Gait laboratories that study falls need a powered hip exoskeleton, worn round the pelvis and thighs, that helps a slipping person to recover. In normal walking it should hardly be felt; in some studies it also assists the steps. When the laboratory's controller finds a slip, it extends one thigh and flexes the other for about a quarter of a second, with a torque that it measures.

Wearers weigh up to 80 kg and stand about 1.75 m tall. They measure about 355 mm across the hips over clothes, and their thighs 125 mm wide and 165 mm deep. They walk indoors on a treadmill with handrails, and they sweat. Power and control stay in the laboratory's cabinet, at 48 V, joined by one cable.

Each order is for a single laboratory, about ten units a year, and the customer's technician refits and repairs it with ordinary keys. It is a premium product, and function comes before cost. The maker is a small firm for research and rehabilitation devices. It has machining, printing, laminating, sewing and an orthopaedic workshop, and buys in sheet work, castings, heat treatment, coatings and drive components.

| Need | Target |
|---|---|
| Torque at each hip | 20 N m rated, reversed at every step; 35 N m peak, 100,000 times |
| Hip speed | 400°/s |
| Drive power, both hips | 200 W |
| Hip swing between hard stops | at least 25° back, 95° forward |
| Rated torque available | 25° back to 90° forward |
| Leg free sideways | at least 10° in, 40° out |
| Width at the widest setting | at most 650 mm |
| Mass without cable | at most 4.2 kg |
| Width adjustment | at least 30 mm, stepless |
| Hip axis, height and fore-aft | at least ±5 mm |
| Back support, fore-aft | at least ±7 mm |
| Push of the back; tug on the cable | 250 N; 100 N |
| Guard over turning motors | 50 N push |

## Design

**What a slip asks of the hip**

Two duties differ. Assisted walking reverses up to 20 N m at every step, so it is a fatigue load. A recovery pulse of 35 N m is rarer but sets the strength. With the thigh cuff 242 mm below the hip axis, the peak is 35 / 0.242 = 145 N on the thigh. The two hips push opposite ways, so whatever joins them behind the back may be twisted by the full 35 N m.

**Feeling nothing, and measuring torque**

A stiff geared drive with a load cell would measure torque, but the wearer would feel its friction and rotor. I put a torsion spring between gear and thigh. The controller reads its twist from encoders on the motor and on the hip hub, and drives that twist to zero in unassisted walking. How much torque the wearer still feels, and how far play in the linkage falsifies the reading, has to be measured on a first drive. At 107 N m/rad, 20 N m twist it 10.7° and 35 N m 18.7°. Winding it up for the peak takes 18.7 / 400 = 47 ms at full speed. But the rotor, which then holds 23 J, needs 2 × 23 / (698 rad/s × 0.48 N m) = 0.14 s to reach that speed at 9 A. Whether the pulse rises soon enough in its quarter of a second isn't shown, and must be worked out before release.

**Keeping the drive between the handrails**

Motor, gear and spring could stand in one line on the hip axis. Their bare lengths are 38, 27.9 and 54.5 mm. Starting 211 mm from the wearer's middle, that makes 663 mm across before any wall or bearing, which is too wide. So motor and reducer go on a second axis 72 mm behind the hip, with the motor pointing inward behind the buttock. Over its crank guards the machine is then 581 mm wide, and 581 + 12 = 593 mm at its widest setting.

**Carrying the torque forward**

A toothed belt between the axes would need pretension, and gears would add backlash just where the torque should be zero. I use two double cranks of 30 mm radius joined by two couplers. At 78.3° from upright the couplers' lever has shrunk to 60 × cos 78.3° = 12.2 mm, so 35 N m put 2.9 kN on each. A single coupler would carry 5.8 kN there, above the 3.8 kN that its bushes bear while swinging. The hollow 8 mm crank pins see 2.88 kN × 5.35 mm / 45.2 mm³ = 341 MPa, so they are case-hardened steel.

The cranks stand upright at 37° of flexion, near the middle of the swing. Their own stop also has to leave room for the spring's twist. The thigh therefore gets 20 N m from 30° back to 104° forward, and 35 N m from 22° back to 96° forward.

**Motor and gear**

A flat 60 mm motor of 100 W drives a size 17 strain wave set of 100 to 1, rated at 24 N m. At 75 % efficiency 20 N m need 0.27 N m from the motor, or 5 A with a winding of 53 mN m/A; 35 N m need 9 A. At 400°/s the motor turns at 6,670 rpm and makes 37 V, which leaves 11 V of the supply. Power is the tighter limit: 100 W × 0.75 / 20 N m = 3.75 rad/s, so rated torque lasts up to about 215°/s, and above that only in bursts.

**The spring and its joints**

The spring is cut from one piece of 42CrMo4, hardened to 52 HRC, with five leaves in series. I estimate 1,010 MPa at the peak against a yield of 1,550, and some 200,000 peak pulses. The hub round it runs in two bearings, so that the spring sees torque alone. Dogs on hub and crank meet at 23° of twist, or 43 N m, and still drive the leg if a leaf breaks.

Each torque face between the reducer's output shaft and the thigh's lever has four M4 screws on a 22 mm circle. With an estimated least preload of 2.85 kN and friction of 0.15, a bare face slips at 4 × 2.85 × 0.15 × 11 = 19 N m. A diamond-coated shim, with friction 0.45 and 2.36 kN left, raises that to 47 N m. The dowels only clock the pieces.

**A frame that is twisted**

The rear bar is a 24 mm square tube of 6061 with a 1.8 mm wall, and a square rod slides in each end. Closed, it sees 35,000 / (2 × 22.2² × 1.8) = 20 MPa of plain shear. Slit lengthwise for an easy adjuster, it would see about 365 MPa and yield. So the adjusters get short openings only: a pin in three holes 12 mm apart on the right, and a screw with 12 mm of travel on the left, 36 mm in all.

In walking at 20 N m the local stress in the rods is estimated at 91 MPa. Against the 97 MPa that 6061 bears in fatigue that is thin, so the rods are cut from 7075-T6 bar, at more cost: its limit of about 159 MPa gives 159 / 91 = 1.7.

The side arms are hollow 7075 boxes, 14 × 26 mm with 1 mm walls: 35,000 / 514 mm³ = 68 MPa in bending. Carbon arms and thigh links would be lighter, but need lay-up moulds. At ten units a year I mill both from solid, hollow, and bond them shut. That costs mass, and too much: both must be laminated in carbon after all, insulated from the aluminium against sweat. With equal walls, and metal kept at the arms' threads and tenons, that takes at most 45 % off their estimated 0.37 kg, or 0.17 kg, so at least 4.7 kg remain, which is still too much, and a question for the buyer.

**Holding on to a body**

Polypropylene shells are drawn hot over models of trunk and thigh, and lined with felt or foam. Six rivets lead each drive's reaction into a waist shell. The outermost carries 178 N at the peak, or 14 MPa on the 2.5 mm plastic.

A plain hinge 60 mm below the hip axis lets the leg swing sideways. It carries 145 N × 182 mm = 26 N m across, about 1.4 kN on each of two bushes. The link then sweeps to the back of the thigh and leaves its front free. Separate front and rear thigh shells, joined by straps, take up differences in girth. The liners leave 359 mm for hips of 355, and 124 × 164 mm for a thigh of 125 × 165, where the foam gives. Liners and bright steel parts that stand sweat have still to be chosen, with their coatings.

**Guards and cables**

The wearer's hands hang beside the cranks and couplers, which could trap a finger. So a fixed guard closes over both on each drive. It stands on the drive cover's shoulder, and two screws hold it. With its end 2.5 mm thick, 50 N on the middle bend it at most 2.2 mm, and it has 3.1 mm of room. Its 1.5 mm sides have 2.5 mm, and are still to be tested with the same push. The pair weighs 0.11 kg.

Motor covers, drive covers, crank guards, the cable box and the knobs are sintered in PA12, which needs no tools. Three leads a side, for phases, motor signals and read head, run up inside the arm's bend and make a slack loop for the width setting. They end at one connector in a box that hangs round the square bar, so that the bar, not the two screws that place the box, takes a tug.

**Building and servicing**

Bar, arms and cable box come first, then the back pad. Each drive is built on the bench and goes on with four screws over two dowels; shells and legs follow. A leg comes off by one clipped pin. The plugs are keyed, and none fits another's socket. The fine width setting is locked with a screw that needs a key.

**Check against the brief**

| Target | Verdict |
|---|---|
| 20 and 35 N m; 100,000 peaks | to be tested; spring estimated at 200,000 |
| 400°/s | to be tested; the voltage suffices, but rated torque lasts only to 215°/s |
| 200 W | met, 2 × 100 W |
| Hip swing | met, 30° back and 110° forward |
| Range of rated torque | met, 30° back to 104° forward |
| Sideways | met, 15° in, with the other leg aside, and 45° out |
| Width | met, 593 mm over the crank guards |
| Mass | missed, about 4.9 kg estimated |
| Width adjustment | met, 36 mm |
| Hip axis | met, ±6 mm fore-aft, ±6.5 mm in height |
| Back support travel | met, ±8 mm |
| 250 N on the back | to be tested; 200 MPa in the pad's stem, 495 MPa in its hardened guide pins |
| 100 N on the cable | to be tested |
| Motor guard | to be tested; 0.55 mm of bending estimated, 2 mm of room |
| Cost | not costed |

Weak spots remain. There is no brake: at a stop a relay shorts the motors' phases through resistors, and how the legs then move must be settled by calculation and trial before anyone wears it. The local stress in the rear bar's rods is only estimated, and needs a test. The shims' grip depends on clean faces and correct tightening.

Not yet in the model that follows:

- carbon arms and links, whose lay-up, moulds and metal inserts have to be worked out; they hold up its release until the mass is settled
- liners, and coatings for the bright steel parts, that stand sweat

design.py (build123d, millimetres) builds the pieces and their assembly, and ends with product, the parts list, where each made piece names the folder of its shop programs. Its other words: bodies: what moves as one, the first standing still; joins: how the copies of a body hold; joints: a tree, each at 0 in the pose drawn; after: joints that move first; stops: copies that meet at the end of a range; loops: pins that close a linkage; couples: gears, screws, belts and cables; cables: drawn only; order: each copy with the way it comes from, and how far; show: about six seconds of the product at work; stands: false if it is held, hung or bolted down; mounted: what a wall, door or bench holds; comes_out: pulls right out; slings: cloth or cord fast to two bodies; yearly: how many are made in a year; spec: the ratings, loads, sizes and flows of such a product; drives: what moves each axis; unit: two parts of one bought reducer or screw. Part 1 of 4:

FILE: design.py
"""Active pelvis orthosis: a tethered hip exoskeleton with one series elastic drive beside each hip.

The wearer faces -y, and his left is +x. A side is +1 (left) or -1 (right).
A drive's pieces are drawn in its own frame: X to the rear, Y up (on the left side), Z outward from the housing's inner face.
"""
import math
from functools import cache

from build123d import *


LEFT, RIGHT = SIDES = (1, -1)
HAND = {LEFT: "Left", RIGHT: "Right"}
UP, DOWN = (Align.CENTER, Align.CENTER, Align.MIN), (Align.CENTER, Align.CENTER, Align.MAX)

# ---- Fits and fasteners
SLIP, SNUG = 0.04, 0.02  # play of a pilot or a journal, taken off the shaft; the pilots that centre the reducer are snug
LEAD = 0.3  # lead-in chamfer
PITCH = {2.5: 0.45, 3: 0.5, 4: 0.7, 5: 0.8, 6: 1}  # ISO 261 coarse threads
CLEAR = {3: 3.4, 4: 4.5, 5: 5.5}  # ISO 273 medium holes
DOWEL_D, STOP_PIN_D, STOP_PIN_L = 4, 6, 20  # ISO 8734 m6
DOWEL_HOLE, STOP_HOLE, HARD_HOLE = DOWEL_D - 0.02, STOP_PIN_D - 0.02, DOWEL_D - 0.005  # press fits, reamed in aluminium and ground in the hard spring
CLIP_GROOVE, CLIP_OD, CLIP_T, CLIP_SLOT = CLIP = 5, 11, 0.7, 0.75  # DIN 6799 size 5
CRANK_CLIP = 7, 14, 0.9, 0.95  # DIN 6799 size 7
RIVET_D, RIVET_HOLE = 4, 4.1

# ---- Axes
DRIVE_X = 212  # from the wearer's middle to a housing's inner face
AXES = 72  # from the hip axis back to the motor axis
HINGE_DROP = 60  # from the hip axis down to the abduction hinge
EXTENSION, FLEXION = 30, 110
ADDUCTION, ABDUCTION = 15, 45
RATIO = 100

# ---- Stations along a drive's axes
BEARING_D, BEARING_OD, BEARING_B = 35, 47, 7  # thin section bearing 6807-2RS
SHOULDER_D, LIP_D, LIP = 38, 44, 1.5  # a shoulder bears on the inner ring, a lip on the outer one
WAVE_T = 0.8  # fitted height of the washer that preloads the bearings
W_OUTER = 44
W_MID = W_OUTER - WAVE_T - BEARING_B
W_END = W_OUTER + BEARING_B + LIP
W_CRANK = W_END + 1
W_SPRING, W_RING, W_CUP = -1, 9.3, 32.5

# ---- Strain wave set, size 17
SPLINE_D, SPLINE_T, SPLINE_PCD, SPLINE_SCREWS = 60, 6.5, 54, 12
TEETH_D, CUP_L, CUP_BOSS, CUP_BORE, CUP_PCD, CUP_SCREWS = 43.18, 21.4, 27.2, 11, 19, 6
CUP_WALL, REDUCER_HOLE = 0.012 * TEETH_D, 3.5
WAVE_HUB_D, WAVE_HUB_H = 18.8, 4.6
W_SPLINE = W_CUP - CUP_L
CLAMP_T, CUP_SCREW, SHIM_T = 2, 3, 0.15  # six M3 of class 12.9 at 3.5 kN each hold 90 N m on a diamond-coated shim, whose friction is 0.45

# ---- Flat motor, its adapter and its cover
MOTOR_D, MOTOR_L, MOTOR_SHAFT, MOTOR_PILOT, MOTOR_PCD = 60, 38, 8, 22, 32
MOTOR_SHAFT_L, MOTOR_FLAT, MOTOR_GAP_D = 13.8, 3.5, 51
BOARD_Z, BOARD_T, TONGUE_W, TONGUE_R = -7.6, 1.6, 28, 47
SOCKET_X, SOCKET_Y, SOCKET_H, SOCKET_WALL, PLUG_H, PLUG_IN = 40, 7, 10, 1.2, 14, 7
POWER_PLUG, SIGNAL_PLUG, HEAD_PLUG = (9.6, 9.6), (6, 11.6), (12.6, 4.4)  # none goes into another's socket
ADAPTER_T, ADAPTER_PCD, ADAPTER_LOBE, ADAPTER_SPIGOT, ADAPTER_FLANGE, ADAPTER_WEB, ADAPTER_BOSS = 3, 72, 4, 1.3, 2, 1.5, 41
COVER_BORE, COVER_WALL, COVER_END, COVER_GAP, COVER_EAR, COVER_PLAY, VENT_W = MOTOR_D + 3, 1.5, 2.5, 2, 2, 0.4, 4
COVER_D, COVER_L = COVER_BORE + 2 * COVER_WALL, ADAPTER_T - ADAPTER_FLANGE + MOTOR_L + COVER_GAP + COVER_END

# ---- Housing and barrels
HOUSING_T, HIP_R, MOTOR_R, LOBE_R, HOUSING_FILLET = 23, 28.5, 32.5, 3.5, 4.5
LOBE_H, HOUSING_STEP, NECK_R, WEB_W = 10, 13.5, 30, 10  # beyond the adapter's lobes and the stops, and again beyond the circular spline, the housing draws in
PILOT_D, PILOT_H, CUP_ROOM = 53, 2, 48
BARREL_D, BARREL_FLANGE, BARREL_FLANGE_T, BARREL_PCD = 50, 68, 2.5, 60
FLANGE_T, FLANGE_FRONT, FLANGE_REAR, FLANGE_TOP, FLANGE_STEP = 4, -15, 91, 85, 57.5  # the ear by which the housing hangs on the side arm; it steps down round the rail's screws
EAR_WINDOWS = [(58, 71, 38, 18), (3, 40, 24, 14)]  # middle, width and height
DRUM_R, DRUM_WALL, DRUM_FROM, DRUM_TO, DRUM_EDGE = 44, 1.2, FLANGE_T + 0.5, 28, 3  # the cover round the housing
DRUM_STEP_R, DRUM_STEP_TO, DRUM_PLAY = 36, 40, 0.4  # its step round the barrels
DRUM_LID, DRUM_POST_D = 2.5, 9  # the step's end wall and the posts under it carry the cover
DRUM_SCREWS = [(35, -10), (35, 10)]
GUARD_R, GUARD_WALL, GUARD_END, GUARD_TO = 40, 1.5, 2.5, 78.5  # the guard over cranks and couplers: its inside, side wall, end wall and outer face
GUARD_BOSS_D, GUARD_BOSS_L = 8, 12  # the drive cover's bosses for the guard's screws
SPLINE_THREAD, ADAPTER_THREAD, BARREL_THREAD, CUP_THREAD = 6.5, 7, 6.5, 7.2  # depths
THROAT_W, WINDOW_W = 30, 43  # the way for the read head

# ---- Torsion spring: five leaves in series, 107 N m per radian
SPRING_D, SPRING_WAIST, SPRING_FLATS, SPRING_L, SPRING_DISC = 31, 30.8, 24.8, W_CRANK - W_SPRING, 4
SPRING_GAP, SLOT_W, FLAT_OVER = 1, 2.6, 0.8
# Inner and outer slot: middle and width of the closed end, the bridge behind it, middle of the open end, and how far its inner and its outer flank belly out
SLOT_ROWS = [(3.15, 3.4, 4.1, 3.4, (0.4, 0.45)), (9.6, 3, 3.5, 9.85, (0.3, 0))]
DOGS, TWIST, DOG_L, DOG_PLAY = 4, 23, 3.5, 0.3  # dogs on hub and crank meet at this twist either way, at 43 N m and 1240 MPa, and carry what is more
DOG_ARC = 180 / DOGS - TWIST
BOSS_D, BOSS_H, BOSS_BORE = 13, 2, 10
FACE_PCD, FACE_ANGLE, FACE_THREAD, DOWEL_SEAT = 22, 40, 5.7, 4  # four M4 of class 12.9, tightened to 4.5 N m, clamp each face that carries the hip torque; two dowels clock it
FACE_SHIM_D, FACE_SHIM_BORE, FACE_SHIM_PLAY = 30, 15, 0.2  # each such face grips on a diamond-coated shim, which sits on its dowels; it is degreased, and masked from anodising

# ---- Hip hub and ring encoder
HUB_PILOT, HUB_FLOOR, HUB_ROOM, HUB_COLLAR, HUB_BORE_D = 34, 2, 33, 41, 15
W_HUB_SEAT = W_SPRING - SHIM_T
W_HUB = W_HUB_SEAT - HUB_FLOOR
RING_D, RING_B = 52, 10
HEAD_L, HEAD_H, HEAD_T, HEAD_GAP, HEAD_SCREW_X = 36, 17.2, 16.5, 0.8, 5.5
W_HEAD = W_RING + RING_B / 2
HEAD_TOP = RING_D / 2 + HEAD_GAP + HEAD_H
BRACKET_W, BRACKET_H, BRACKET_D, BRACKET_WALL, BRACKET_FOOT, BRACKET_BACK = 27, 38, 19, 1.5, 3, 2.5
BRACKET_SCREWS, BRACKET_TIES, BRACKET_WINDOW = [(-6, 9), (6, 9)], (17, 30), (18, 14.5)  # from its foot; the window's width and sill let a key at the rail's screws

# ---- Cranks and couplers
CRANK_R, CRANK_T, CRANK_HUB_R, CRANK_TIP_R, CRANK_BOSS_BORE = 30, 7.5, 19, 7.5, 8
CRANK_PHASE = 37  # the flexion at which the cranks stand upright; it leaves the spring its twist at full extension, where walking needs it
HEAD_SEAT_D, HEAD_SEAT = 7.5, 4  # width and depth of the ring groove for the heads of M4 cap screws
PIN_D, PIN_PRESS, PIN_COLLAR_D, PIN_TIP = 6, 0.02, 9, 1.2
CRANK_PIN_D, CRANK_PIN_BORE, PIN_HEAD, PIN_TAIL = 8, 4.5, 1, 7  # a crank pin is pressed in from behind, up to its head; its tail meets the crank stop
EYE_BUSH_L, EYE_BUSH_FLANGE, BUSH_WALL = 9.5, 15, 1  # flanged composite bush 8 x 10, in a seat H7 and on a pin f7
EYE_SEAT = CRANK_PIN_D + 2 * BUSH_WALL
COUPLER_T, COUPLER_W, COUPLER_EYE, FLUTE_W, FLUTE_L, FLUTE_DEPTH = EYE_BUSH_L - BUSH_WALL, 12, 15, 6, 38, 7
SCALLOP_R, SCALLOP_AT = 10, 12.2  # along and aside from each eye: the inner flank leaves room for the other coupler's eye until the cranks lean 80.5 degrees
CRANK_STOP, CRANK_STOP_D, CRANK_STOP_SEAT = (AXES / 2, 0), 8, 10

# ---- Output lever, end stops and abduction hinge
LEVER_T, LEVER_R, LEVER_W, LEVER_GAP, LEVER_POCKET = 10, 18.5, 26, 1, 3.5
KNUCKLE_W, KNUCKLE_R, KNUCKLE_FROM, FORK_DEPTH = 42, 7.5, 39, 9.5
W_LEVER = -LEVER_GAP - LEVER_T / 2
BUFFER_D, BUFFER_BORE, BUFFER_L, STOP_BOSS_R = 10, 5.8, 11.5, 5.5
TONGUE_L, BUSH_OD, BUSH_L, BUSH_FLANGE, FORK_PLAY = 26, PIN_D + 2 * BUSH_WALL, 8, 12, 0.2
FORK_W = TONGUE_L + 2 * BUSH_WALL + FORK_PLAY
STOP_FACE = 8  # the link head's shoulder, below the pin

# ---- Thigh link: it follows one flat curve, whose plane leans back from the hinge
LINK_LEAN, LINK_START, LINK_DROP = 24, 10, 260  # the lean, and how far down that plane the link starts and ends
LINK_BENDS = [(22, 330), (23, 130), (45, 42)]  # angle and radius
LINK_TOP, LINK_TIP, LINK_SWELL = (19, 39), (16, 24), 4  # thickness and width at its ends, and what it gains between them
LINK_WALL, LINK_LAP, BOND = 1, 4, 0.1  # the halves overlap by LINK_LAP, and BOND is a glue line
PLUG_L, PLUG_WALL, PLUG_WEB, PLUG_FLOOR, PLUG_LEAD = 14, 1.3, 2, 2, 0.5

# ---- Cuffs
CUFF_X, CUFF_DROP = 102, 242
CUFF_R, CUFF_TAPER, CUFF_DRAFT, FRONT_SPLIT, REAR_SPLIT = 70, 5.5, 3, 14, 26  # the shells' arcs are centred that far from the thigh's axis
SHELL_T, CUFF_T, FOAM_T, FELT_T = 2.5, 2, 6, 5
FRONT_H, FRONT_REACH, FRONT_RISE = 144, 12, 6  # the upper edge rises toward the outside
REAR_LOW, REAR_TOP, REAR_REACH, REAR_SLANT, REAR_CORNERS = -102, 32, -8, 20, (26, 16)  # the rear shell's edges fall toward the back of the thigh
CUFF_LINERS = {"Front": (0, 104, 150), "Rear": (-41, 96, 110)}  # middle, height and arc
CUFF_RAIL_W, CUFF_RAIL_T, CUFF_RAIL_END, WEDGE_TO, WEDGE_FILLET = 12, 5.5, 5, (-10, 31), 4.2  # the wedge carries the link's end, and runs out on the rail below and above it
WEDGE_HOLE, WEDGE_HOLE_D = (14.5, 10), 8
CUFF_RAIL_SCREWS, CUFF_RAIL_STEP = (-18, 46, 66), 10  # from the wedge; a second set of threads lets the cuff down by one step
HIP_Z = CUFF_DROP - REAR_LOW  # above the rear shells' lower ends

# ---- Webbing
WEB_T, NARROW, WIDE = 1.5, 25, 38
LAYER = WEB_T + 0.05  # from one layer of webbing to the next
LOOP_BAR, LOOP_PITCH = 2.9, 10
FOLD_R, STEP_R, STEP_ANGLE = 1.5 * WEB_T, 2.5, 30  # a fold round a bar, and the step that lays it down again
STRAP_Z = {"Upper": 29, "Lower": -32}
TAB_FROM, TAB_TO = {"outer": 42, "inner": 22}, 70  # degrees from the front of the cuff
TAB_LIFT = {"outer": 0, "inner": 0.4}  # the long tab stands off the cone
STRAP_FROM, STRAP_RIVETS, STRAP_BOW, STRAP_EYE = 30, (7, 20), 40, 14  # from the rear shell a strap bows out to its loop
STRAP_SLANT, STRAP_EASE = 20, 12  # behind the loop it slants down, and eases into that slant
STRAP_TAILS = {"short": (0.7, 20, [(1, 42, 18), (12, -24, 30), (4, 0, 0)]), "long": (0.6, 32, [(1, 42, 22), (36, -62, 40), (4, 0, 0)])}  # share of the bow that it lies on, slant, free end

# ---- Waist shells; heights are above the hip axis
WAIST_FLAT, WAIST_BELLY_R, WAIST_END = 30, 300, 68
WAIST_A, WAIST_B, WAIST_IN, WAIST_OUT = 187, 130, 25, 5  # half width and half depth; toward the top it draws in and deepens
WAIST_BEND, WAIST_LOW, WAIST_TOP, WAIST_REAR_END = 122, 82, 208, 146
WAIST_LINER = (96, 180, 150)  # from, to, and where it ends; it covers the rail's rivets
BELT_X, BELT_Z, BELT_LEAD = 108, {"Upper": 182, "Lower": 134}, 34
BELT_RIVETS, BELT_END, PATCH_L, BELT_TIP = (-9, 9), 9, 22, 22
BELT_LIFT = 0.2  # a flat belt stands off the curved shell
CREST_ENDS = {LEFT: (55, 150, 35), RIGHT: (42, 178, 52)}  # degrees from the flank toward the belly, height and lean; the left strap has a tab and a loop, the right one is riveted on
CREST_RIVETS, CREST_LOOP_ANGLE, CREST_TAIL, CREST_STEP = (6.5, 15.5), 12, 12, 11  # the loop stands off the shell, and the strap's tail is riveted back round it
CREST_ARCHES = {LEFT: [(23, -94, 14, 30), (102, -60, 83, 31), (29, -68, 12, -23), (41, -70, 10, 20), (26, 0, 0, 0)],
                RIGHT: [(39, -62, 14, -48), (69, -78, 71, -36), (37, -62, 12, 17), (42, -70, 10, -25), (26, 0, 0, 0)]}

# ---- Side arms and rails
ARM_Z, ARM_T, ARM_H, ARM_R, ARM_WALL = 72, 14, 26, 3, 1
ARM_FRONT, ARM_NOSE, ARM_END, ARM_END_W, ARM_BENDS = -20, 5, 142, 22, (44, 64)  # it widens round the bend, between an inner and an outer radius
ARM_HOLLOW, ARM_CORNER, ARM_FLOOR_R, ARM_END_WALL, NOSE_HOLE = 12, 5.2, 2, 2, 8  # where the hollow starts, and its radii
CAP_T, CAP_RIM, CAP_RIM_T = 1, 4, 0.9
TENON_L, TENON_BORE, ARM_SCREW_X = 22, 13, 131
DRIVE_SCREWS_X, DRIVE_SCREW_Y, ARM_RIB, ARM_THREAD, DOWEL_SLOT = (32, 84), 7, 7, 7.2, 1
CREST_Y, CREST_RIB_H = 108, 7  # the rib for the crest strap's screw
RAIL_WEB, RAIL_LIP, RAIL_LIP_T, RAIL_PLAY = 2.5, 6, 3, 0.3
RAIL_SCREW_Y, RAIL_TRAVEL, RAIL_BOSS_H, RAIL_CHEEK = 6.5, 12, 23, 4  # both screws of a rail are worked from outside, above the drive
POST_W, POST_T, POST_LOW, POST_TOP, POST_TOP_W, POST_GROOVE, POST_CORNER, POST_FILLET = 26, 4, 54, 150, 18, 3.5, 5, 6
BAND_Z, BAND_H, BAND_ARC, BAND_END, BAND_CORNER = 106, 16, 50, 6, 7
BAND_RIVETS = [way * s for way in (-1, 1) for s in (22, 42, 62)]
BAND_RIVET_D, BAND_RIVET_HOLE, BACKING_H, BACKING_T, BACKING_CORNER = 5, 5.1, 14, 1, 1.5
RAIL_BOSS = DRIVE_X - ARM_T - WAIST_A - POST_T + POST_GROOVE

# ---- Rear bar and its adjusters
BAR_Y, GUIDE_L, GUIDE_W, GUIDE_WALL = 200, 180, 24, 1.8
ROD_W, ROD_WALL, ROD_FROM, ROD_TO = 20, 2, 42, ARM_END
ROD_PLAY = (GUIDE_W - ROD_W) / 2 - GUIDE_WALL  # a side; a lock screw draws the left rod against the guide's rear wall, and takes it up
SLIDE_PLAY, SLIDE_TO, SLIDE_LEAD = 0.08, 104, 0.8  # the right rod is milled to the guide's broached bore, and needs no clamp
SLIDE_W = GUIDE_W - 2 * GUIDE_WALL - SLIDE_PLAY
ROD_NUT = (16, 12, 5)
TENON_W = ROD_W - 2 * (ROD_WALL + BOND)
WIDTH_TRAVEL, LOCK_X, LOCK_PITCH, KEY_HOLE = 12, 72, 12, 6
SCREW_D, KNURL_D, KNURL_L, SCREW_LAND, SCREW_L = 6, 9, 7, 2.5, 50
KNOB_D, KNOB_H, KNOB_NECK_D, KNOB_NECK, KNOB_WALL = 25, 13, 13, 12, 1.5
BLOCK_X, BLOCK_W, BLOCK_H, SCREW_RISE, BLOCK_THREAD = 60, 10, 18.5, 13.5, 5.3
BLOCK_SCREW, BLOCK_SCREW_L, BLOCK_CLEAR = 2.5, 6, 3.2  # countersunk, so that the left rod slides over their heads
NUT_L, NUT_SCREW, NUT_SCREW_PITCH = 16, 3, 10
GUIDE_PIN_X, GUIDE_PIN_L = 20, 40
LUMBAR_TRAVEL = (GUIDE_PIN_L - GUIDE_W) / 2
FOOT_W, FOOT_H, FOOT_T, STEM_W, STEM_T, CLIP_ROOM = 52, 16, 10, 8, 8, 2.6
LUMBAR_Z, LUMBAR_H, LUMBAR_W, LUMBAR_T, LUMBAR_R, LUMBAR_ARC, LUMBAR_CORNER = 156, 116, 136, 4, 190, 36, 46
LUMBAR_SCREWS, SPACER_D, SPACER_L, LINER_INSET, LINER_HOLE = (-24, 12), 8, 30, 5, 9
BOX_W, BOX_D, BOX_H, BOX_WALL, BOX_SCREW_X, BOX_CORNER, LID_T = 66, 46, 40, 2, 10, 4, 2
HANGER_W, HANGER_T, HANGER_PLAY = 6.5, 6, 0.3
GROMMET_HOLE, GROMMET_X, GROMMET_Z = 16, 11.5, -14
CONNECTOR_HOLE, CONNECTOR_D, COUPLING_D, SOCKET_L, TETHER_PLUG_L, TETHER_D = 28, 34, 26, 9, 52, 20
P_CLIP_D, P_CLIP_T, P_CLIP_W, P_CLIP_HOLE_X, P_CLIP_END = 12, 1.2, 10, 14, 19
P_CLIP_LEGS, P_CLIP_RISER = 2 * P_CLIP_T + 0.2, (ARM_H - ROD_W) / 2
TIE_W, TIE_T, TIE_HEAD = 3.6, 1.2, (6.4, 4.6, 6.2)
TIE_INSIDE = BOX_WALL + 2 + TIE_HEAD[2] / 2

# ---- Standard screws: head diameter, head height and key
CAP_HEAD = {3: (5.5, 3, 2.5), 4: (7, 4, 3)}  # ISO 4762
BUTTON_HEAD = {3: (5.7, 1.65, 2), 4: (7.6, 2.2, 2.5), 5: (9.5, 2.75, 3)}  # ISO 7380
SUNK_HEAD, SUNK_KEY = 5.6, 1.5  # ISO 10642 M2.5
SCREW_FLANGE = (11.8, 0.9)  # ISO 7380-2 M5
WASHER_T = 0.8


# ======== Geometry that several pieces share

def polar(r, angle, x=0):
    return (x + r * math.cos(math.radians(angle)), r * math.sin(math.radians(angle)))


def bolt_circle(pcd, count, first=0, x=0):
    return [polar(pcd / 2, first + 360 * k / count, x) for k in range(count)]


def on_top(points, z):
    """Places on a face that looks up; holes and screws go down from them."""
    return [Pos(x, y, z) for x, y in points]


def on_underside(points, z):
    return [Pos(x, y, z) * Rot(180, 0, 0) for x, y in points]


def drill(places, d, depth):
    with Locations(*places):
        Cylinder(d / 2, depth, align=DOWN, mode=Mode.SUBTRACT)


def tap(places, d, depth):
    """A blind thread, with two pitches of core hole below it."""
    drill(places, d, depth)
    drill(places, d - PITCH[d], depth + 2 * PITCH[d])


def half_section(*outline):
    """The half section of a turned piece, from (radius, height) corners."""
    with BuildSketch(Plane.XZ) as half:
        with BuildLine():
            Polyline(*outline, close=True)
        make_face()
    return half.sketch


def stop_place(swing, reach):
    """The middle of the buffer that the lever's flank meets at that swing, forward positive."""
    way = math.copysign(1, swing)
    return tuple((Rot(0, 0, -swing) * Pos(-way * (LEVER_W + BUFFER_D) / 2, -reach)).position)[:2]


def dog_gaps(first):
    """The gaps between a ring's dogs, of which one stands at that angle."""
    with BuildSketch() as gaps:
        with PolarLocations(0, DOGS, first):
            Polygon(*[polar(r, angle) for r, angle in zip((HUB_ROOM / 3, HUB_ROOM, HUB_ROOM, HUB_ROOM / 3), [DOG_ARC / 2] * 2 + [360 / DOGS - DOG_ARC / 2] * 2)], align=None)
    return gaps.sketch


def handed(part, side, plane):
    return part if side == LEFT else mirror(part, plane)


def sided(points, side):
    return [(x, side * y) for x, y in points]


STOPS = [stop_place(-EXTENSION, 30), stop_place(FLEXION, 36)]
BARREL_HOLES = [point for x in (0, AXES) for point in bolt_circle(BARREL_PCD, 4, 45, x)]
ADAPTER_HOLES = bolt_circle(ADAPTER_PCD, 6, 30)
EAR_HOLES = ADAPTER_HOLES[::2]
MOTOR_HOLES = bolt_circle(MOTOR_PCD, 3, 60)
SPLINE_HOLES = bolt_circle(SPLINE_PCD, SPLINE_SCREWS)
CUP_HOLES = bolt_circle(CUP_PCD, CUP_SCREWS)
FACE_HOLES = [polar(FACE_PCD / 2, turn + way * FACE_ANGLE) for turn in (0, 180) for way in (-1, 1)]  # clear of the roots of the spring's outer leaves
FACE_DOWELS = bolt_circle(FACE_PCD, 2)
ARM_HOLES = [(x, ARM_Z + way * DRIVE_SCREW_Y) for x in DRIVE_SCREWS_X for way in (-1, 1)]
ARM_DOWELS = [(x, ARM_Z) for x in DRIVE_SCREWS_X]
BRACKET_HOLES = [(x, HEAD_TOP + y) for x, y in BRACKET_SCREWS]


# ======== Strips: webbing, foam and bent sheet. A path is a list of (straight, angle, radius, skew) along the strip's middle.
# It starts along +X, a positive angle turns toward +Y, the width lies along Z, and a skew slants the bend line.

def bend_length(angle, radius, skew=0):
    return math.radians(abs(angle)) * radius / math.cos(math.radians(skew))


def path_length(path):
    return sum(straight + bend_length(*bend) for straight, *bend in path)


def bend_move(share, angle, radius, skew=0):
    centre = Pos(0, math.copysign(radius, angle)) * Rot(0, skew, 0)
    slide = share * bend_length(angle, radius, skew) * math.sin(math.radians(skew))
    return centre * Pos(0, 0, slide) * Rot(0, 0, share * angle) * centre.inverse()


def along(path, distance):
    """The place that far along a strip."""
    place = Location()
    for straight, *bend in path:
        place, distance = place * Pos(min(straight, distance), 0), distance - straight
        if distance <= 0:
            break
        if bend[0]:
            place, distance = place * bend_move(min(distance / bend_length(*bend), 1), *bend), distance - bend_length(*bend)
            if distance <= 0:
                break
    return place


def middle_of(path):
    return along(path, path_length(path) / 2)


def across(path, distance, z=0, out=0):
    """The place on a strip whose Z looks out of its -Y face, away from the wearer."""
    return along(path, distance) * Pos(0, -out, z) * Rot(90, 0, 0)


def strip_edge(path, thickness):
    """The edge of a strip without skew."""
    with BuildSketch() as edge:
        with BuildLine():
            for y in (-thickness / 2, thickness / 2):
                place = Location()
                for straight, *bend in path:
                    Line((place * Pos(0, y)).position, (place * Pos(straight, y)).position)
                    place *= Pos(straight, 0)
                    if bend[0]:
                        ThreePointArc(*[(place * bend_move(share, *bend) * Pos(0, y)).position for share in (0, 0.5, 1)])
                        place *= bend_move(1, *bend)
            for end in (Location(), place):
                Line((end * Pos(0, -thickness / 2)).position, (end * Pos(0, thickness / 2)).position)
        make_face()
    return edge.sketch


def strip(path, width, holes=(), thickness=WEB_T, hole=RIVET_D, corner=0):
    with BuildPart() as band:
        extrude(strip_edge(path, thickness), amount=width / 2, both=True)
        if corner:
            fillet(band.edges().filter_by(lambda edge: abs(edge.length - thickness) < 0.01), corner)
        if holes:
            drill([across(path, *spot, out=2 * thickness) for spot in holes], hole, 3 * thickness)
    return band.part


def stations(path):
    """For each straight and each bend of a strip, the (distance, place, skew) of its sections."""
    place, distance, last = Location(), 0, 0
    for straight, angle, radius, *skew in path:
        skew = sum(skew)
        yield [(distance, place, last), (distance + straight, place * Pos(straight, 0), skew)]
        place, distance, last = place * Pos(straight, 0), distance + straight, skew
        if angle:
            yield [(distance + bend_length(angle, radius, skew) * k / 6, place * bend_move(k / 6, angle, radius, skew), skew) for k in range(7)]
            place, distance = place * bend_move(1, angle, radius, skew), distance + bend_length(angle, radius, skew)


def webbing(path, holes, sag=lambda distance: (0, NARROW)):
    """A narrow strap whose bends are skewed, or which sags sideways."""
    def cut(distance, place, skew):
        fall, height = sag(distance)
        with BuildSketch(Plane(place * Pos(0, 0, fall) * Rot(0, skew + 90, 0))) as edge:
            Rectangle(height / math.cos(math.radians(skew)), WEB_T)
        return edge.sketch

    with BuildPart() as strap:
        for sections in stations(path):
            loft([cut(*section) for section in sections], ruled=len(sections) == 2)
        drill([across(path, *spot, out=WEB_T) for spot in holes], RIVET_HOLE, 2 * WEB_T)
    return strap.part


def step_down(lead):
    """Lays the layer that comes back round a bar onto the one below it; the length that this takes, and the path."""
    turn = math.radians(STEP_ANGLE)
    slope = (2 * FOLD_R - LAYER - 2 * STEP_R * (1 - math.cos(turn))) / math.sin(turn)
    return lead + 2 * STEP_R * math.sin(turn) + slope * math.cos(turn), [(lead, -STEP_ANGLE, STEP_R), (slope, STEP_ANGLE, STEP_R)]


EYE_L, STEP = step_down(1.6)


def bar_of(path):
    """The place of the bar inside a strip's fold."""
    fold = [step[1] for step in path].index(-180)
    return along(path, path_length(path[:fold]) + path[fold][0]) * Pos(0, -FOLD_R)


def flat_tab_path(base):
    return [(base + EYE_L, -180, FOLD_R), *STEP, (base, 0, 0)]


# ======== Drive: housing, barrels, shafts

def lobed(circles, web=0, ear=None):
    """Circles (centres, radius), a web between the axes and an ear, blended into one outline."""
    with BuildSketch() as outline:
        if ear:
            add(ear)
        for centres, radius in circles:
            with Locations(*centres):
                Circle(radius)
        if web:
            with Locations((AXES / 2, 0)):
                Rectangle(AXES / 3, web)
        offset(amount=HOUSING_FILLET)
        offset(amount=-HOUSING_FILLET)
    return outline.sketch


HIP_TUBE = [([(0, 0)], HIP_R), (BARREL_HOLES, LOBE_R)]


@cache
def housing():
    with BuildPart() as body:
        tubes = [*HIP_TUBE, ([(AXES, 0)], MOTOR_R)]
        bosses = [*tubes, ([(AXES + x, y) for x, y in ADAPTER_HOLES], ADAPTER_LOBE), (STOPS, STOP_BOSS_R)]
        with BuildSketch(mode=Mode.PRIVATE) as ear:
            front = DRIVE_SCREWS_X[0] - (FLANGE_REAR - DRIVE_SCREWS_X[1])
            Polygon((-HIP_R / 2, ADAPTER_PCD / 4), (FLANGE_REAR, ADAPTER_PCD / 4), (FLANGE_REAR, FLANGE_TOP), (front, FLANGE_TOP), (front, FLANGE_STEP),
                    (-BRACKET_W / 2, FLANGE_STEP), (FLANGE_FRONT, HEAD_TOP), STOPS[1], align=None)
            fillet(ear.vertices().filter_by_position(Axis.Y, HEAD_TOP + 1, FLANGE_TOP), 5)
        with BuildSketch(mode=Mode.PRIVATE) as rib:
            SlotCenterPoint((Vector(STOPS[1]) + Vector(BARREL_HOLES[1])) / 2, STOPS[1], 2 * LOBE_R)
            with Locations((AXES / 2, (STOPS[0][1] + DRUM_SCREWS[1][1] + LOBE_R) / 2)):
                Rectangle(AXES / 3.5, DRUM_SCREWS[1][1] + LOBE_R - STOPS[0][1])
        extrude(lobed([*HIP_TUBE, ([(AXES, 0)], NECK_R)], WEB_W), amount=HOUSING_T)
        extrude(lobed(tubes, WEB_W), amount=HOUSING_STEP)
        extrude(lobed(bosses, WEB_W, rib.sketch), amount=LOBE_H)
        extrude(lobed(bosses, ADAPTER_PCD / 2, ear.sketch), amount=FLANGE_T)
        with BuildSketch():
            for x, y, wide, high in EAR_WINDOWS:
                with Locations((x, y)):
                    RectangleRounded(wide, high, 5)
        extrude(amount=FLANGE_T, mode=Mode.SUBTRACT)
        # Hip side: bearing seat, room for the encoder ring, way for the read head
        hip, motor = on_top([(0, 0)], HOUSING_T), on_top([(AXES, 0)], HOUSING_T)
        drill(hip, LIP_D, HOUSING_T)
        drill(hip, BEARING_OD, HOUSING_T - LIP)
        drill(hip, PILOT_D, HOUSING_T - LIP - BEARING_B)
        with BuildSketch(Plane.XY.offset(LIP + BEARING_B)):
            Rectangle(THROAT_W, HEAD_TOP, align=(Align.CENTER, Align.MIN))
        extrude(amount=HOUSING_T, mode=Mode.SUBTRACT)
        with BuildSketch(Plane.XY.offset(FLANGE_T)):
            with Locations((0, (RING_D + HEAD_GAP) / 2)):
                RectangleRounded(WINDOW_W, HEAD_TOP, HOUSING_FILLET, align=(Align.CENTER, Align.MIN))
        extrude(amount=HOUSING_T, mode=Mode.SUBTRACT)
        # Motor side: seat of the circular spline, room for the cup, pilot of the barrel
        drill(motor, CUP_ROOM, HOUSING_T)
        drill(motor, PILOT_D, PILOT_H)
        drill(on_underside([(AXES, 0)], 0), SPLINE_D, W_SPLINE)
        for d, z in ((PILOT_D, HOUSING_T), (BEARING_OD, LIP + BEARING_B), (SPLINE_D, 0)):
            chamfer(body.edges().filter_by(GeomType.CIRCLE).filter_by(lambda e: e.is_closed and abs(e.radius - d / 2) + abs(e.center().Z - z) < 0.01), LEAD)
        tap([Pos(AXES, 0) * at for at in on_underside(SPLINE_HOLES, W_SPLINE)], 3, SPLINE_THREAD)
        tap([Pos(AXES, 0) * at for at in on_underside(ADAPTER_HOLES, 0)], 3, ADAPTER_THREAD)
        tap(on_top(BARREL_HOLES, HOUSING_T), 3, BARREL_THREAD)
        drill(on_top(STOPS, LOBE_H), STOP_HOLE, LOBE_H)
        drill(on_top([CRANK_STOP], HOUSING_T), STOP_HOLE, HOUSING_T)
        drill(on_top(DRUM_SCREWS, LOBE_H), 3, LOBE_H)
        drill(on_top(BRACKET_HOLES, FLANGE_T), 3, FLANGE_T)
        drill(on_top(ARM_HOLES, FLANGE_T), CLEAR[4], FLANGE_T)
        drill(on_top(ARM_DOWELS, FLANGE_T), DOWEL_HOLE, FLANGE_T)
    return body.part


def make_left_housing():
    return housing()


def make_right_housing():
    return mirror(housing(), Plane.XZ)


DRIVE_AXES = [(0, 0), (AXES, 0)]
# For the flexion stop, the read head, and the link when it swings back and out: from and to along X, the sill, and the depth
DRUM_NOTCHES = [(-DRUM_R, 0, BARREL_PCD / 4, LOBE_H), (-HEAD_L / 2 - 1, HEAD_L / 2 + 2 * PLUG_H, RING_D / 2 - 2, FLANGE_T + BRACKET_D), (AXES / 4, AXES, -DRUM_STEP_R, LOBE_H)]


# On the guard's inside, between the axes; Z looks out of its flanks
GUARD_SCREWS = [Pos(AXES / 2, way * GUARD_R, (DRUM_TO + DRUM_STEP_TO) / 2) * Rot(-way * 90, 0, 0) for way in (1, -1)]


def drum(inset=0, lid=0):
    """The solid of the drive's cover, that far under its outside and under its end."""
    with BuildPart() as form:
        for radius, top in ((DRUM_R, DRUM_TO - inset), (DRUM_STEP_R, DRUM_STEP_TO - lid)):
            with BuildSketch(Plane.XY.offset(DRUM_FROM)):
                SlotCenterPoint((AXES / 2, 0), (0, 0), 2 * (radius - inset))
            extrude(amount=top - DRUM_FROM)
            fillet(form.edges().group_by(Axis.Z)[-1], DRUM_EDGE - inset)
    return form.part


@cache
def drive_cover():  # keeps dust off the encoder ring, and stands on two posts between the barrels
    with BuildPart() as cover:
        add(drum())
        add(drum(DRUM_WALL, DRUM_LID), mode=Mode.SUBTRACT)
        for start, end, sill, depth in DRUM_NOTCHES:
            with Locations((start, sill)):
                Box(end - start, DRUM_R, depth + DRUM_PLAY, align=(Align.MIN, Align.MIN if sill > 0 else Align.MAX, Align.MIN), mode=Mode.SUBTRACT)
        with Locations(*on_top(DRUM_SCREWS, DRUM_STEP_TO)):
            Cylinder(DRUM_POST_D / 2, DRUM_STEP_TO - LOBE_H, align=DOWN)
        with Locations(*[at * Pos(0, 0, -SNUG) for at in GUARD_SCREWS]):
            Cylinder(GUARD_BOSS_D / 2, GUARD_BOSS_L, align=DOWN)
        drill(GUARD_SCREWS, 2.3, GUARD_BOSS_L - 2)
        drill(on_top(DRUM_SCREWS, DRUM_STEP_TO), CLEAR[3], DRUM_STEP_TO)
        drill(on_top(DRIVE_AXES, DRUM_STEP_TO), BARREL_D + 2 * DRUM_PLAY, DRUM_LID)
        drill(on_top([CRANK_STOP], DRUM_STEP_TO), BUFFER_D + 2 * DRUM_PLAY, DRUM_LID)
    return cover.part


def make_left_drive_cover():
    return drive_cover()


def make_right_drive_cover():
    return mirror(drive_cover(), Plane.XZ)


def make_crank_guard():  # keeps hands off cranks and couplers, 2.5 clear of their sweep and 3.1 of the crank pins' ends; it stands on the drive cover's shoulder
    with BuildPart() as guard:
        with BuildSketch(Plane.XY.offset(DRUM_TO)):
            SlotCenterPoint((AXES / 2, 0), (0, 0), 2 * (GUARD_R + GUARD_WALL))
        extrude(amount=GUARD_TO - DRUM_TO)
        fillet(guard.edges().group_by(Axis.Z)[-1], DRUM_EDGE)
        with BuildSketch(Plane.XY.offset(DRUM_TO)):
            SlotCenterPoint((AXES / 2, 0), (0, 0), 2 * GUARD_R)
        extrude(amount=GUARD_TO - GUARD_END - DRUM_TO, mode=Mode.SUBTRACT)
        drill([at * Pos(0, 0, GUARD_WALL) for at in GUARD_SCREWS], CLEAR[3], GUARD_WALL)
    return guard.part


BARREL_L = W_END - HOUSING_T
BARREL_SPIGOT = [(PILOT_D / 2 - SNUG / 2 - LEAD, -PILOT_H + 0.2), (PILOT_D / 2 - SNUG / 2, -PILOT_H + 0.2 + LEAD), (PILOT_D / 2 - SNUG / 2, 0), (BARREL_FLANGE / 2, 0)]
BARREL_BODY = [(BARREL_D / 2 - 0.8, BARREL_L), (BARREL_D / 2, BARREL_L - 0.8), (BARREL_D / 2, BARREL_FLANGE_T), (BARREL_FLANGE / 2, BARREL_FLANGE_T)]
BARREL_SEAT = BEARING_OD + SNUG  # G6: the outer bearing is bonded in it against the lip, and the next one slides before the wave washer
BARREL_BORE = [(BARREL_SEAT / 2 + 0.5, -PILOT_H + 0.2), (BARREL_SEAT / 2, -PILOT_H + 0.7), (BARREL_SEAT / 2, BARREL_L - LIP), (LIP_D / 2, BARREL_L - LIP), (LIP_D / 2, BARREL_L)]


def make_barrel():
    with BuildPart() as barrel:
        revolve(half_section(*BARREL_SPIGOT, *BARREL_BODY[::-1], *BARREL_BORE[::-1]), Axis.Z)
        extrude(lobed([([(0, 0)], HIP_R), (BARREL_HOLES[:4], LOBE_R)]), amount=BARREL_L, both=True, mode=Mode.INTERSECT)
        drill(on_top(BARREL_HOLES[:4], BARREL_FLANGE_T), CLEAR[3], BARREL_FLANGE_T)
    return barrel.part


W_HUB_END, RING_SEAT = W_MID + BEARING_B - 0.2, (SHOULDER_D - SLIP) / 2
CRANK_HUB_Z, CRANK_SHOULDER_Z = W_OUTER + 0.2 - W_CRANK, W_OUTER + BEARING_B - W_CRANK
W_DOG_END, DOG_R = W_CRANK + CRANK_HUB_Z + DOG_L - DOG_PLAY, BEARING_D / 2 - 0.1  # the hub's dogs reach in under the crank's bearing, clear of it
HUB_INNER = [(HUB_PILOT / 2 - SLIP / 2 - LEAD, W_HUB), (HUB_PILOT / 2 - SLIP / 2, W_HUB + LEAD), (HUB_PILOT / 2 - SLIP / 2, -0.5),
             (BEARING_D / 2, 0), (BEARING_D / 2, LIP + BEARING_B), (RING_SEAT - LEAD, LIP + BEARING_B), (RING_SEAT, LIP + BEARING_B + LEAD),
             (RING_SEAT, W_RING + RING_B), (HUB_COLLAR / 2, W_RING + RING_B)]
HUB_OUTER = [(DOG_R - LEAD, W_DOG_END), (DOG_R, W_DOG_END - LEAD), (DOG_R, W_HUB_END), (BEARING_D / 2, W_HUB_END - 2 * LEAD), (BEARING_D / 2, W_MID), (SHOULDER_D / 2, W_MID),
             (SHOULDER_D / 2, W_MID - LIP), (BEARING_D / 2, W_MID - LIP), (BEARING_D / 2, W_RING + RING_B + LIP), (HUB_COLLAR / 2, W_RING + RING_B + LIP)]
HUB_BORE = [(HUB_ROOM / 2, W_DOG_END), (HUB_ROOM / 2, W_SPRING + SPRING_DISC), (SPRING_D / 2, W_SPRING + SPRING_DISC - 1), (SPRING_D / 2, W_HUB_SEAT),
            (HUB_BORE_D / 2, W_HUB_SEAT), (HUB_BORE_D / 2, W_HUB)]


def make_hip_hub():  # runs in two bearings round the spring, which so sees torque alone
    with BuildPart() as hub:
        revolve(half_section(*HUB_INNER, *HUB_OUTER[::-1], *HUB_BORE), Axis.Z)
        extrude(Pos(0, 0, W_HUB_END) * dog_gaps(0), amount=W_DOG_END - W_HUB_END, mode=Mode.SUBTRACT)
        drill(on_top(FACE_HOLES, W_HUB_SEAT), CLEAR[4], HUB_FLOOR)
        drill(on_top(FACE_DOWELS, W_HUB_SEAT), DOWEL_D + SLIP, HUB_FLOOR)
    return hub.part


SLOT_OPEN = SPRING_L - SPRING_DISC
GAP_Y = SLOT_ROWS[1][3]  # a gap ends in the outer slot, beside the leaf that stays on its disc
SPRING_GAPS = [(SPRING_DISC, -1), (SLOT_OPEN - SPRING_GAP, 1)]  # lower face, and the side on which the leaf stays
SPIGOT_R = SPRING_D / 2 - SLIP / 2
SPRING_END = [(BOSS_D / 2 - LEAD, BOSS_H), (BOSS_D / 2, BOSS_H - LEAD), (BOSS_D / 2, 0), (SPIGOT_R - LEAD, 0), (SPIGOT_R, -LEAD)]
SPRING_OUTSIDE = [*[(r, z + SPRING_L) for r, z in SPRING_END], (SPIGOT_R, LEAD), (SPIGOT_R - LEAD, 0)]
WAIST_FILLET = 1


def spring_slots():
    """The inner slot opens into the gap at one disc, the outer one runs on to the other; the second pair lies end for end.
    They belly out, so that each leaf is thickest at its roots, where the bridges keep it from warping."""
    with BuildSketch(Plane.YZ) as slots:
        for (closed, wide, bridge, opened, bellies), way, short in zip(SLOT_ROWS, (-1, 1), (0.75 * SPRING_GAP, 0)):
            reach, r = SPRING_L / 2 - SPRING_DISC, (wide - SLOT_W) / 2
            root, tip = Vector(closed, -way * (reach - SPRING_GAP - bridge - wide / 2)), Vector(opened, way * (reach - short - SLOT_W / 2))
            with BuildSketch(mode=Mode.PRIVATE) as slot:
                with BuildLine():
                    ThreePointArc(root - (r, 0), root - (0, way * r), root + (r, 0))
                    for flank, belly in zip((-1, 1), bellies):
                        if belly:
                            SagittaArc(root + (flank * r, 0), tip, -flank * way * belly)
                        else:
                            Line(root + (flank * r, 0), tip)
                make_face()
                offset(amount=SLOT_W / 2)
            with Locations(Pos(0, SPRING_L / 2), Pos(0, SPRING_L / 2) * Rot(0, 0, 180)):
                add(slot.sketch)
    return slots.sketch


# The steel yields at 1550 MPa, 1.5 times what the peak asks. The slots are polished after hardening, for a fatigue limit of about 650.
# So 20 N m may be reversed at every step, and the recovery pulse of an 80 kg wearer, 17 N m, costs no life.
# A pulse of 35 N m goes one way, and counts as 700 MPa reversed: the spring bears some 200 000 of them.
def make_torsion_spring():
    with BuildPart() as spring:
        revolve(half_section((0, SPRING_L + BOSS_H), *SPRING_OUTSIDE, (0, 0)), Axis.Z)
        with BuildSketch(Plane.XZ):
            with Locations((SPRING_WAIST / 2, SPRING_DISC)):
                RectangleRounded(4 * WAIST_FILLET, SLOT_OPEN - SPRING_DISC, WAIST_FILLET, align=(Align.MIN, Align.MIN))
        revolve(axis=Axis.Z, mode=Mode.SUBTRACT)
        with Locations(*[(way * (SPRING_FLATS + SPRING_D) / 2, 0, SPRING_L / 2) for way in (-1, 1)]):  # the middle leaves swing out this way
            Box(SPRING_D, SPRING_D, SPRING_L - 2 * (SPRING_DISC - FLAT_OVER), mode=Mode.SUBTRACT)
        extrude(spring_slots(), amount=SPRING_D, dir=(1, 0, 0), both=True, mode=Mode.SUBTRACT)
        with BuildSketch(Plane.YZ):
            for z, way in SPRING_GAPS:
                with Locations((way * (GAP_Y - SPRING_D / 2), z + SPRING_GAP / 2)):
                    Rectangle(SPRING_D, SPRING_GAP)
        extrude(amount=SPRING_D, both=True, mode=Mode.SUBTRACT)
        drill([Pos(0, 0, SPRING_L + BOSS_H)], BOSS_BORE, BOSS_H + SPRING_DISC)
        drill(on_underside([(0, 0)], 0), BOSS_D, SPRING_DISC)
        for face, z in ((on_top, SPRING_L), (on_underside, 0)):
            drill(face(FACE_HOLES, z), 4, SPRING_DISC + 2 * PITCH[4])
            drill(face(FACE_HOLES, z), 4 - PITCH[4], SPRING_DISC + 3.5 * PITCH[4])
            drill(face(FACE_DOWELS, z), HARD_HOLE, SPRING_DISC)
    return spring.part


SHAFT_L, SHAFT_SPIGOT, SHAFT_WAIST, SHAFT_PILOT_L, SHAFT_BORES = W_CRANK - W_CUP, 3, 28, 5, [(13, 19), (15, 12)]  # the bores' diameter and depth

SHAFT_SLOT_W, SHAFT_SLOT = 10, 10  # width and depth of a slot that lightens the end, between its two groups of holes
SHAFT_OUTER = [(SPIGOT_R - LEAD, SHAFT_L), (SPIGOT_R, SHAFT_L - LEAD), (SPIGOT_R, SHAFT_L - SHAFT_PILOT_L), (SHAFT_WAIST / 2, SHAFT_L - SHAFT_PILOT_L),
               (SHAFT_WAIST / 2, W_HUB_END - W_CUP), (BEARING_D / 2 - LEAD, W_HUB_END - W_CUP),
               (BEARING_D / 2, W_HUB_END - W_CUP - LEAD), (BEARING_D / 2, W_MID - W_CUP), (SHOULDER_D / 2, W_MID - W_CUP)]
SHAFT_INNER = [(CUP_BORE / 2 - SNUG / 2 - LEAD, -SHAFT_SPIGOT), (CUP_BORE / 2 - SNUG / 2, LEAD - SHAFT_SPIGOT), (CUP_BORE / 2 - SNUG / 2, SHIM_T), (CUP_BOSS / 2, SHIM_T),
               (CUP_BOSS / 2, 1.2), (SHOULDER_D / 2, 1.2)]


def make_output_shaft():  # from the reducer's cup to the rear crank
    with BuildPart() as shaft:
        revolve(half_section((0, SHAFT_L), *SHAFT_OUTER, *SHAFT_INNER[::-1], (0, -SHAFT_SPIGOT)), Axis.Z)
        for bore in SHAFT_BORES:
            drill([Pos(0, 0, SHAFT_L)], *bore)
        with Locations((0, 0, SHAFT_L)):
            Box(SHAFT_SLOT_W, BEARING_D, SHAFT_SLOT, align=DOWN, mode=Mode.SUBTRACT)
        tap(on_top(FACE_HOLES, SHAFT_L), 4, FACE_THREAD)
        drill(on_top(FACE_DOWELS, SHAFT_L), DOWEL_HOLE, DOWEL_SEAT + 2)
        tap(on_underside(CUP_HOLES, SHIM_T), CUP_SCREW, CUP_THREAD)
    return shaft.part


def cup_ring(bore, thickness):
    """A ring as wide as the cup's boss, with its bolt circle."""
    with BuildPart() as ring:
        with BuildSketch():
            Circle(CUP_BOSS / 2)
            Circle(bore / 2, mode=Mode.SUBTRACT)
        extrude(amount=thickness)
        drill(on_top(CUP_HOLES, thickness), REDUCER_HOLE, thickness)
    return ring.part


def make_clamp_ring():  # spreads the screws' load over the cup's boss
    return cup_ring(CUP_BORE, CLAMP_T)


ADAPTER_RIM = [(SPLINE_D / 2 - SNUG / 2, 0), (SPLINE_D / 2 - SNUG / 2, ADAPTER_SPIGOT - LEAD), (SPLINE_D / 2 - SNUG / 2 - LEAD, ADAPTER_SPIGOT),
               (SPLINE_D / 2 - 2, ADAPTER_SPIGOT), (SPLINE_D / 2 - 2, 0)]


def make_motor_adapter():  # centres the motor on the circular spline's seat, and the cover on the motor
    with BuildPart() as adapter:
        extrude(lobed([([(0, 0)], COVER_D / 2), (ADAPTER_HOLES, ADAPTER_LOBE)]), amount=-ADAPTER_FLANGE)
        Cylinder((COVER_BORE - COVER_PLAY) / 2, ADAPTER_T, align=DOWN)
        revolve(half_section(*ADAPTER_RIM), Axis.Z)
        with BuildSketch():
            Circle(ADAPTER_RIM[-1][0])
            Circle(ADAPTER_BOSS / 2, mode=Mode.SUBTRACT)
        extrude(amount=ADAPTER_WEB - ADAPTER_T, mode=Mode.SUBTRACT)
        drill([Pos()], MOTOR_PILOT, ADAPTER_T)
        drill(on_top(ADAPTER_HOLES, 0), CLEAR[3], ADAPTER_T)
        drill(on_top(MOTOR_HOLES, 0), CLEAR[4], ADAPTER_T)
    return adapter.part


def make_motor_cover():  # keeps clothes and fingers off the turning bell, 1.5 clear of its side and 2 of its end; 50 N on its middle bend it 0.55
    with BuildPart() as cover:
        Cylinder(COVER_D / 2, COVER_L, align=DOWN)
        fillet(cover.edges().sort_by(Axis.Z)[0], 3)
        with BuildSketch():
            for hole in EAR_HOLES:
                SlotCenterPoint(Vector(hole) / 2, hole, 2 * LOBE_R)
        extrude(amount=-COVER_EAR)
        drill([Pos()], COVER_BORE, COVER_L - COVER_END)
        drill(on_top(EAR_HOLES, 0), CLEAR[3], COVER_EAR)
        with Locations((COVER_D / 2, 0)):  # the board's tongue passes here
            Box(COVER_D / 3, TONGUE_W + 1, ADAPTER_T - ADAPTER_FLANGE - BOARD_Z + 0.5, align=DOWN, mode=Mode.SUBTRACT)
        drill(on_underside(bolt_circle(COVER_D * 2 / 3, 12), -COVER_L), VENT_W, COVER_END)
        for turn in range(0, 180, 30):
            with BuildSketch(Plane.YZ.rotated((0, 0, turn))):
                with Locations((0, -0.6 * COVER_L)):
                    SlotOverall(COVER_L / 2, VENT_W, rotation=90)
            extrude(amount=COVER_D, both=True, mode=Mode.SUBTRACT)
    return cover.part


HEAD_HOLES = [Pos(way * HEAD_SCREW_X, BRACKET_FOOT, W_HEAD - FLANGE_T) * Rot(-90, 0, 0) for way in (-1, 1)]
TIE_HOLES = [Pos(way * BRACKET_W / 2, y, BRACKET_D - 7) * Rot(0, way * 90, 0) for way in (-1, 1) for y in BRACKET_TIES]


def make_head_bracket():
    with BuildPart() as bracket:
        with BuildSketch():
            RectangleRounded(BRACKET_W, BRACKET_H, 1, align=(Align.CENTER, Align.MIN))
        extrude(amount=BRACKET_D)
        with BuildSketch(Plane.XY.offset(BRACKET_BACK)):
            with Locations((0, BRACKET_FOOT)):
                RectangleRounded(BRACKET_W - 2 * BRACKET_WALL, 2 * BRACKET_H, 3.2, align=(Align.CENTER, Align.MIN))
        extrude(amount=BRACKET_D, mode=Mode.SUBTRACT)
        with BuildSketch():
            with Locations((0, BRACKET_WINDOW[1])):
                RectangleRounded(BRACKET_WINDOW[0], BRACKET_H, 3.2, align=(Align.CENTER, Align.MIN))
        extrude(amount=BRACKET_BACK, mode=Mode.SUBTRACT)
        drill(on_top(BRACKET_SCREWS, BRACKET_BACK), CLEAR[3], BRACKET_BACK)
        drill(HEAD_HOLES, CLEAR[3], BRACKET_FOOT)
        drill(TIE_HOLES, 3, BRACKET_WALL)
    return bracket.part


# ======== Drive: linkage

CRANK_HUB = [(BEARING_D / 2 - SLIP / 4 - LEAD, CRANK_HUB_Z), (BEARING_D / 2 - SLIP / 4, CRANK_HUB_Z + LEAD), (BEARING_D / 2 - SLIP / 4, CRANK_SHOULDER_Z),
             (SHOULDER_D / 2, CRANK_SHOULDER_Z), (SHOULDER_D / 2, 0)]
CRANK_BORE = [(HUB_ROOM / 2, CRANK_HUB_Z), (HUB_ROOM / 2, -SPRING_DISC), (SPRING_D / 2, 1 - SPRING_DISC), (SPRING_D / 2, SHIM_T), (BOSS_D / 2 + 0.2, SHIM_T),
              (BOSS_D / 2 + 0.2, BOSS_H + 0.2), (CRANK_BOSS_BORE / 2, BOSS_H + 0.2), (CRANK_BOSS_BORE / 2, CRANK_T)]
CRANK_PINS = bolt_circle(2 * CRANK_R, 2, 90 + CRANK_PHASE)


@cache
def crank():
    flank = math.degrees(math.acos((CRANK_HUB_R - CRANK_TIP_R) / CRANK_R))
    with BuildPart() as arm:
        with BuildSketch():
            Circle(CRANK_HUB_R)
            with PolarLocations(0, 2, 90 + CRANK_PHASE):
                Polygon(polar(CRANK_HUB_R, -flank), polar(CRANK_TIP_R, -flank, CRANK_R), polar(CRANK_TIP_R, flank, CRANK_R), polar(CRANK_HUB_R, flank), align=None)
            with Locations(*CRANK_PINS):
                Circle(CRANK_TIP_R)
        extrude(amount=CRANK_T)
        revolve(half_section((0, CRANK_HUB_Z), *CRANK_HUB, (0, 0)), Axis.Z)
        revolve(half_section((0, CRANK_HUB_Z), *CRANK_BORE, (0, CRANK_T)), Axis.Z, mode=Mode.SUBTRACT)
        extrude(Pos(0, 0, CRANK_HUB_Z) * dog_gaps(180 / DOGS), amount=DOG_L, mode=Mode.SUBTRACT)
        with BuildSketch(Plane.XY.offset(CRANK_T)):
            Circle((FACE_PCD + HEAD_SEAT_D) / 2)
            Circle((FACE_PCD - HEAD_SEAT_D) / 2, mode=Mode.SUBTRACT)
        extrude(amount=-HEAD_SEAT, mode=Mode.SUBTRACT)
        drill(on_top(FACE_HOLES, CRANK_T), CLEAR[4], CRANK_T)
        drill(on_top(FACE_DOWELS, CRANK_T), DOWEL_D + SLIP, CRANK_T)
        drill(on_top(CRANK_PINS, CRANK_T), CRANK_PIN_D, CRANK_T)
        chamfer(arm.edges().filter_by(GeomType.CIRCLE).filter_by(lambda e: abs(e.radius - CRANK_PIN_D / 2) < 0.01).group_by(Axis.Z)[0], LEAD)
    return arm.part


def make_left_crank():
    return crank()


def make_right_crank():
    return mirror(crank(), Plane.XZ)


def journal(start, length, d=PIN_D, clip=CLIP):
    """A pin from its collar to the tip beyond its clip groove."""
    r, groove, floor, slot = d / 2 - SLIP / 4, start + length, clip[0] / 2, clip[-1]
    tip = groove + slot + PIN_TIP
    return [(r, start), (r, groove), (floor, groove), (floor, groove + slot), (r, groove + slot), (r, tip - LEAD), (r - LEAD, tip)]


END_PLAY, PIN_HEAD_Z = 0.2, -CRANK_T - PIN_HEAD
CRANK_PIN = [(CRANK_PIN_D / 2 - LEAD, PIN_HEAD_Z - PIN_TAIL), (CRANK_PIN_D / 2, PIN_HEAD_Z - PIN_TAIL + LEAD), (CRANK_PIN_D / 2, PIN_HEAD_Z), (CRANK_PIN_D / 2 + 1, PIN_HEAD_Z),
             (CRANK_PIN_D / 2 + 1, -CRANK_T), ((CRANK_PIN_D + PIN_PRESS) / 2, -CRANK_T), ((CRANK_PIN_D + PIN_PRESS) / 2, -2 * LEAD),
             *journal(-LEAD, LEAD + EYE_BUSH_L + END_PLAY, CRANK_PIN_D, CRANK_CLIP)]
HINGE_PIN = [(PIN_COLLAR_D / 2 - LEAD, -1.5), (PIN_COLLAR_D / 2, LEAD - 1.5), (PIN_COLLAR_D / 2, 0), *journal(0, KNUCKLE_W + END_PLAY)]
GUIDE_PIN = [*HINGE_PIN[:3], (PIN_D / 2 + PIN_PRESS / 2, 0), (PIN_D / 2 + PIN_PRESS / 2, FOOT_T - 1), *journal(FOOT_T - 0.5, GUIDE_PIN_L + 0.5)]


def turned_pin(profile, bore=0):
    with BuildPart() as pin:
        revolve(half_section((bore / 2, profile[0][1]), *profile, (bore / 2, profile[-1][1])), Axis.Z)
    return pin.part


def make_crank_pin():
    return turned_pin(CRANK_PIN, CRANK_PIN_BORE)


def make_hinge_pin():
    return turned_pin(HINGE_PIN)


W_CRANK_BUFFER = W_CRANK - PIN_HEAD - END_PLAY - BUFFER_L
STOP_POST = [(STOP_PIN_D / 2 - LEAD, HOUSING_T - CRANK_STOP_SEAT), (STOP_PIN_D / 2, HOUSING_T - CRANK_STOP_SEAT + 3 * LEAD), (STOP_PIN_D / 2, HOUSING_T), (CRANK_STOP_D / 2, HOUSING_T),
             (CRANK_STOP_D / 2, W_CRANK_BUFFER), (STOP_PIN_D / 2, W_CRANK_BUFFER), (STOP_PIN_D / 2, W_CRANK_BUFFER + BUFFER_L - LEAD), (STOP_PIN_D / 2 - LEAD, W_CRANK_BUFFER + BUFFER_L)]


# The motor side's stop. At 78 degrees from upright a pin of each crank meets the post's buffer, from opposite sides, so that the post is squeezed and not bent.
# With the spring's twist, the thigh gets 20 N m from 30 degrees of extension to 104 of flexion, and 35 N m from 22 of extension to 96 of flexion.
def make_stop_post():
    return turned_pin(STOP_POST)


def make_guide_pin():  # two carry the lumbar pad; their clips end its travel
    return turned_pin(GUIDE_PIN)


# With the cranks at their stop, 35 N m put 2.9 kN on each coupler: its bushes bear 3.8 swinging and 9.5 at rest, and the pins see 340 MPa.
def make_coupler():
    with BuildPart() as coupler:
        with BuildSketch() as plan:
            Rectangle(AXES, COUPLER_W, align=(Align.MIN, Align.CENTER))
            with Locations(*DRIVE_AXES):
                Circle(COUPLER_EYE / 2)
            fillet(plan.vertices().filter_by(lambda v: abs(v.Y - COUPLER_W / 2) < 0.01), 8)
            with Locations((SCALLOP_AT, -SCALLOP_AT), (AXES - SCALLOP_AT, -SCALLOP_AT)):
                Circle(SCALLOP_R, mode=Mode.SUBTRACT)
            fillet(plan.vertices().filter_by(lambda v: abs(v.Y + COUPLER_W / 2) < 0.01), 3)
        extrude(amount=COUPLER_T)
        with BuildSketch(Plane.XY.offset(COUPLER_T)):
            with Locations((AXES / 2, 0)):
                SlotOverall(FLUTE_L, FLUTE_W)
        extrude(amount=-FLUTE_DEPTH, mode=Mode.SUBTRACT)
        drill(on_top(DRIVE_AXES, COUPLER_T), EYE_SEAT, COUPLER_T)
        chamfer(coupler.edges().filter_by(GeomType.CIRCLE).filter_by(lambda e: e.is_closed).group_by(Axis.Z)[0], BUSH_WALL)
    return coupler.part


def knuckle_point(swing, out, aside):
    """A point (Y, Z) of the lever's knuckle: out from the pin toward the link at that abduction, and aside from there."""
    down, outward = math.cos(math.radians(swing)), math.sin(math.radians(swing))
    return (-HINGE_DROP - out * down + aside * outward, out * outward + aside * down)
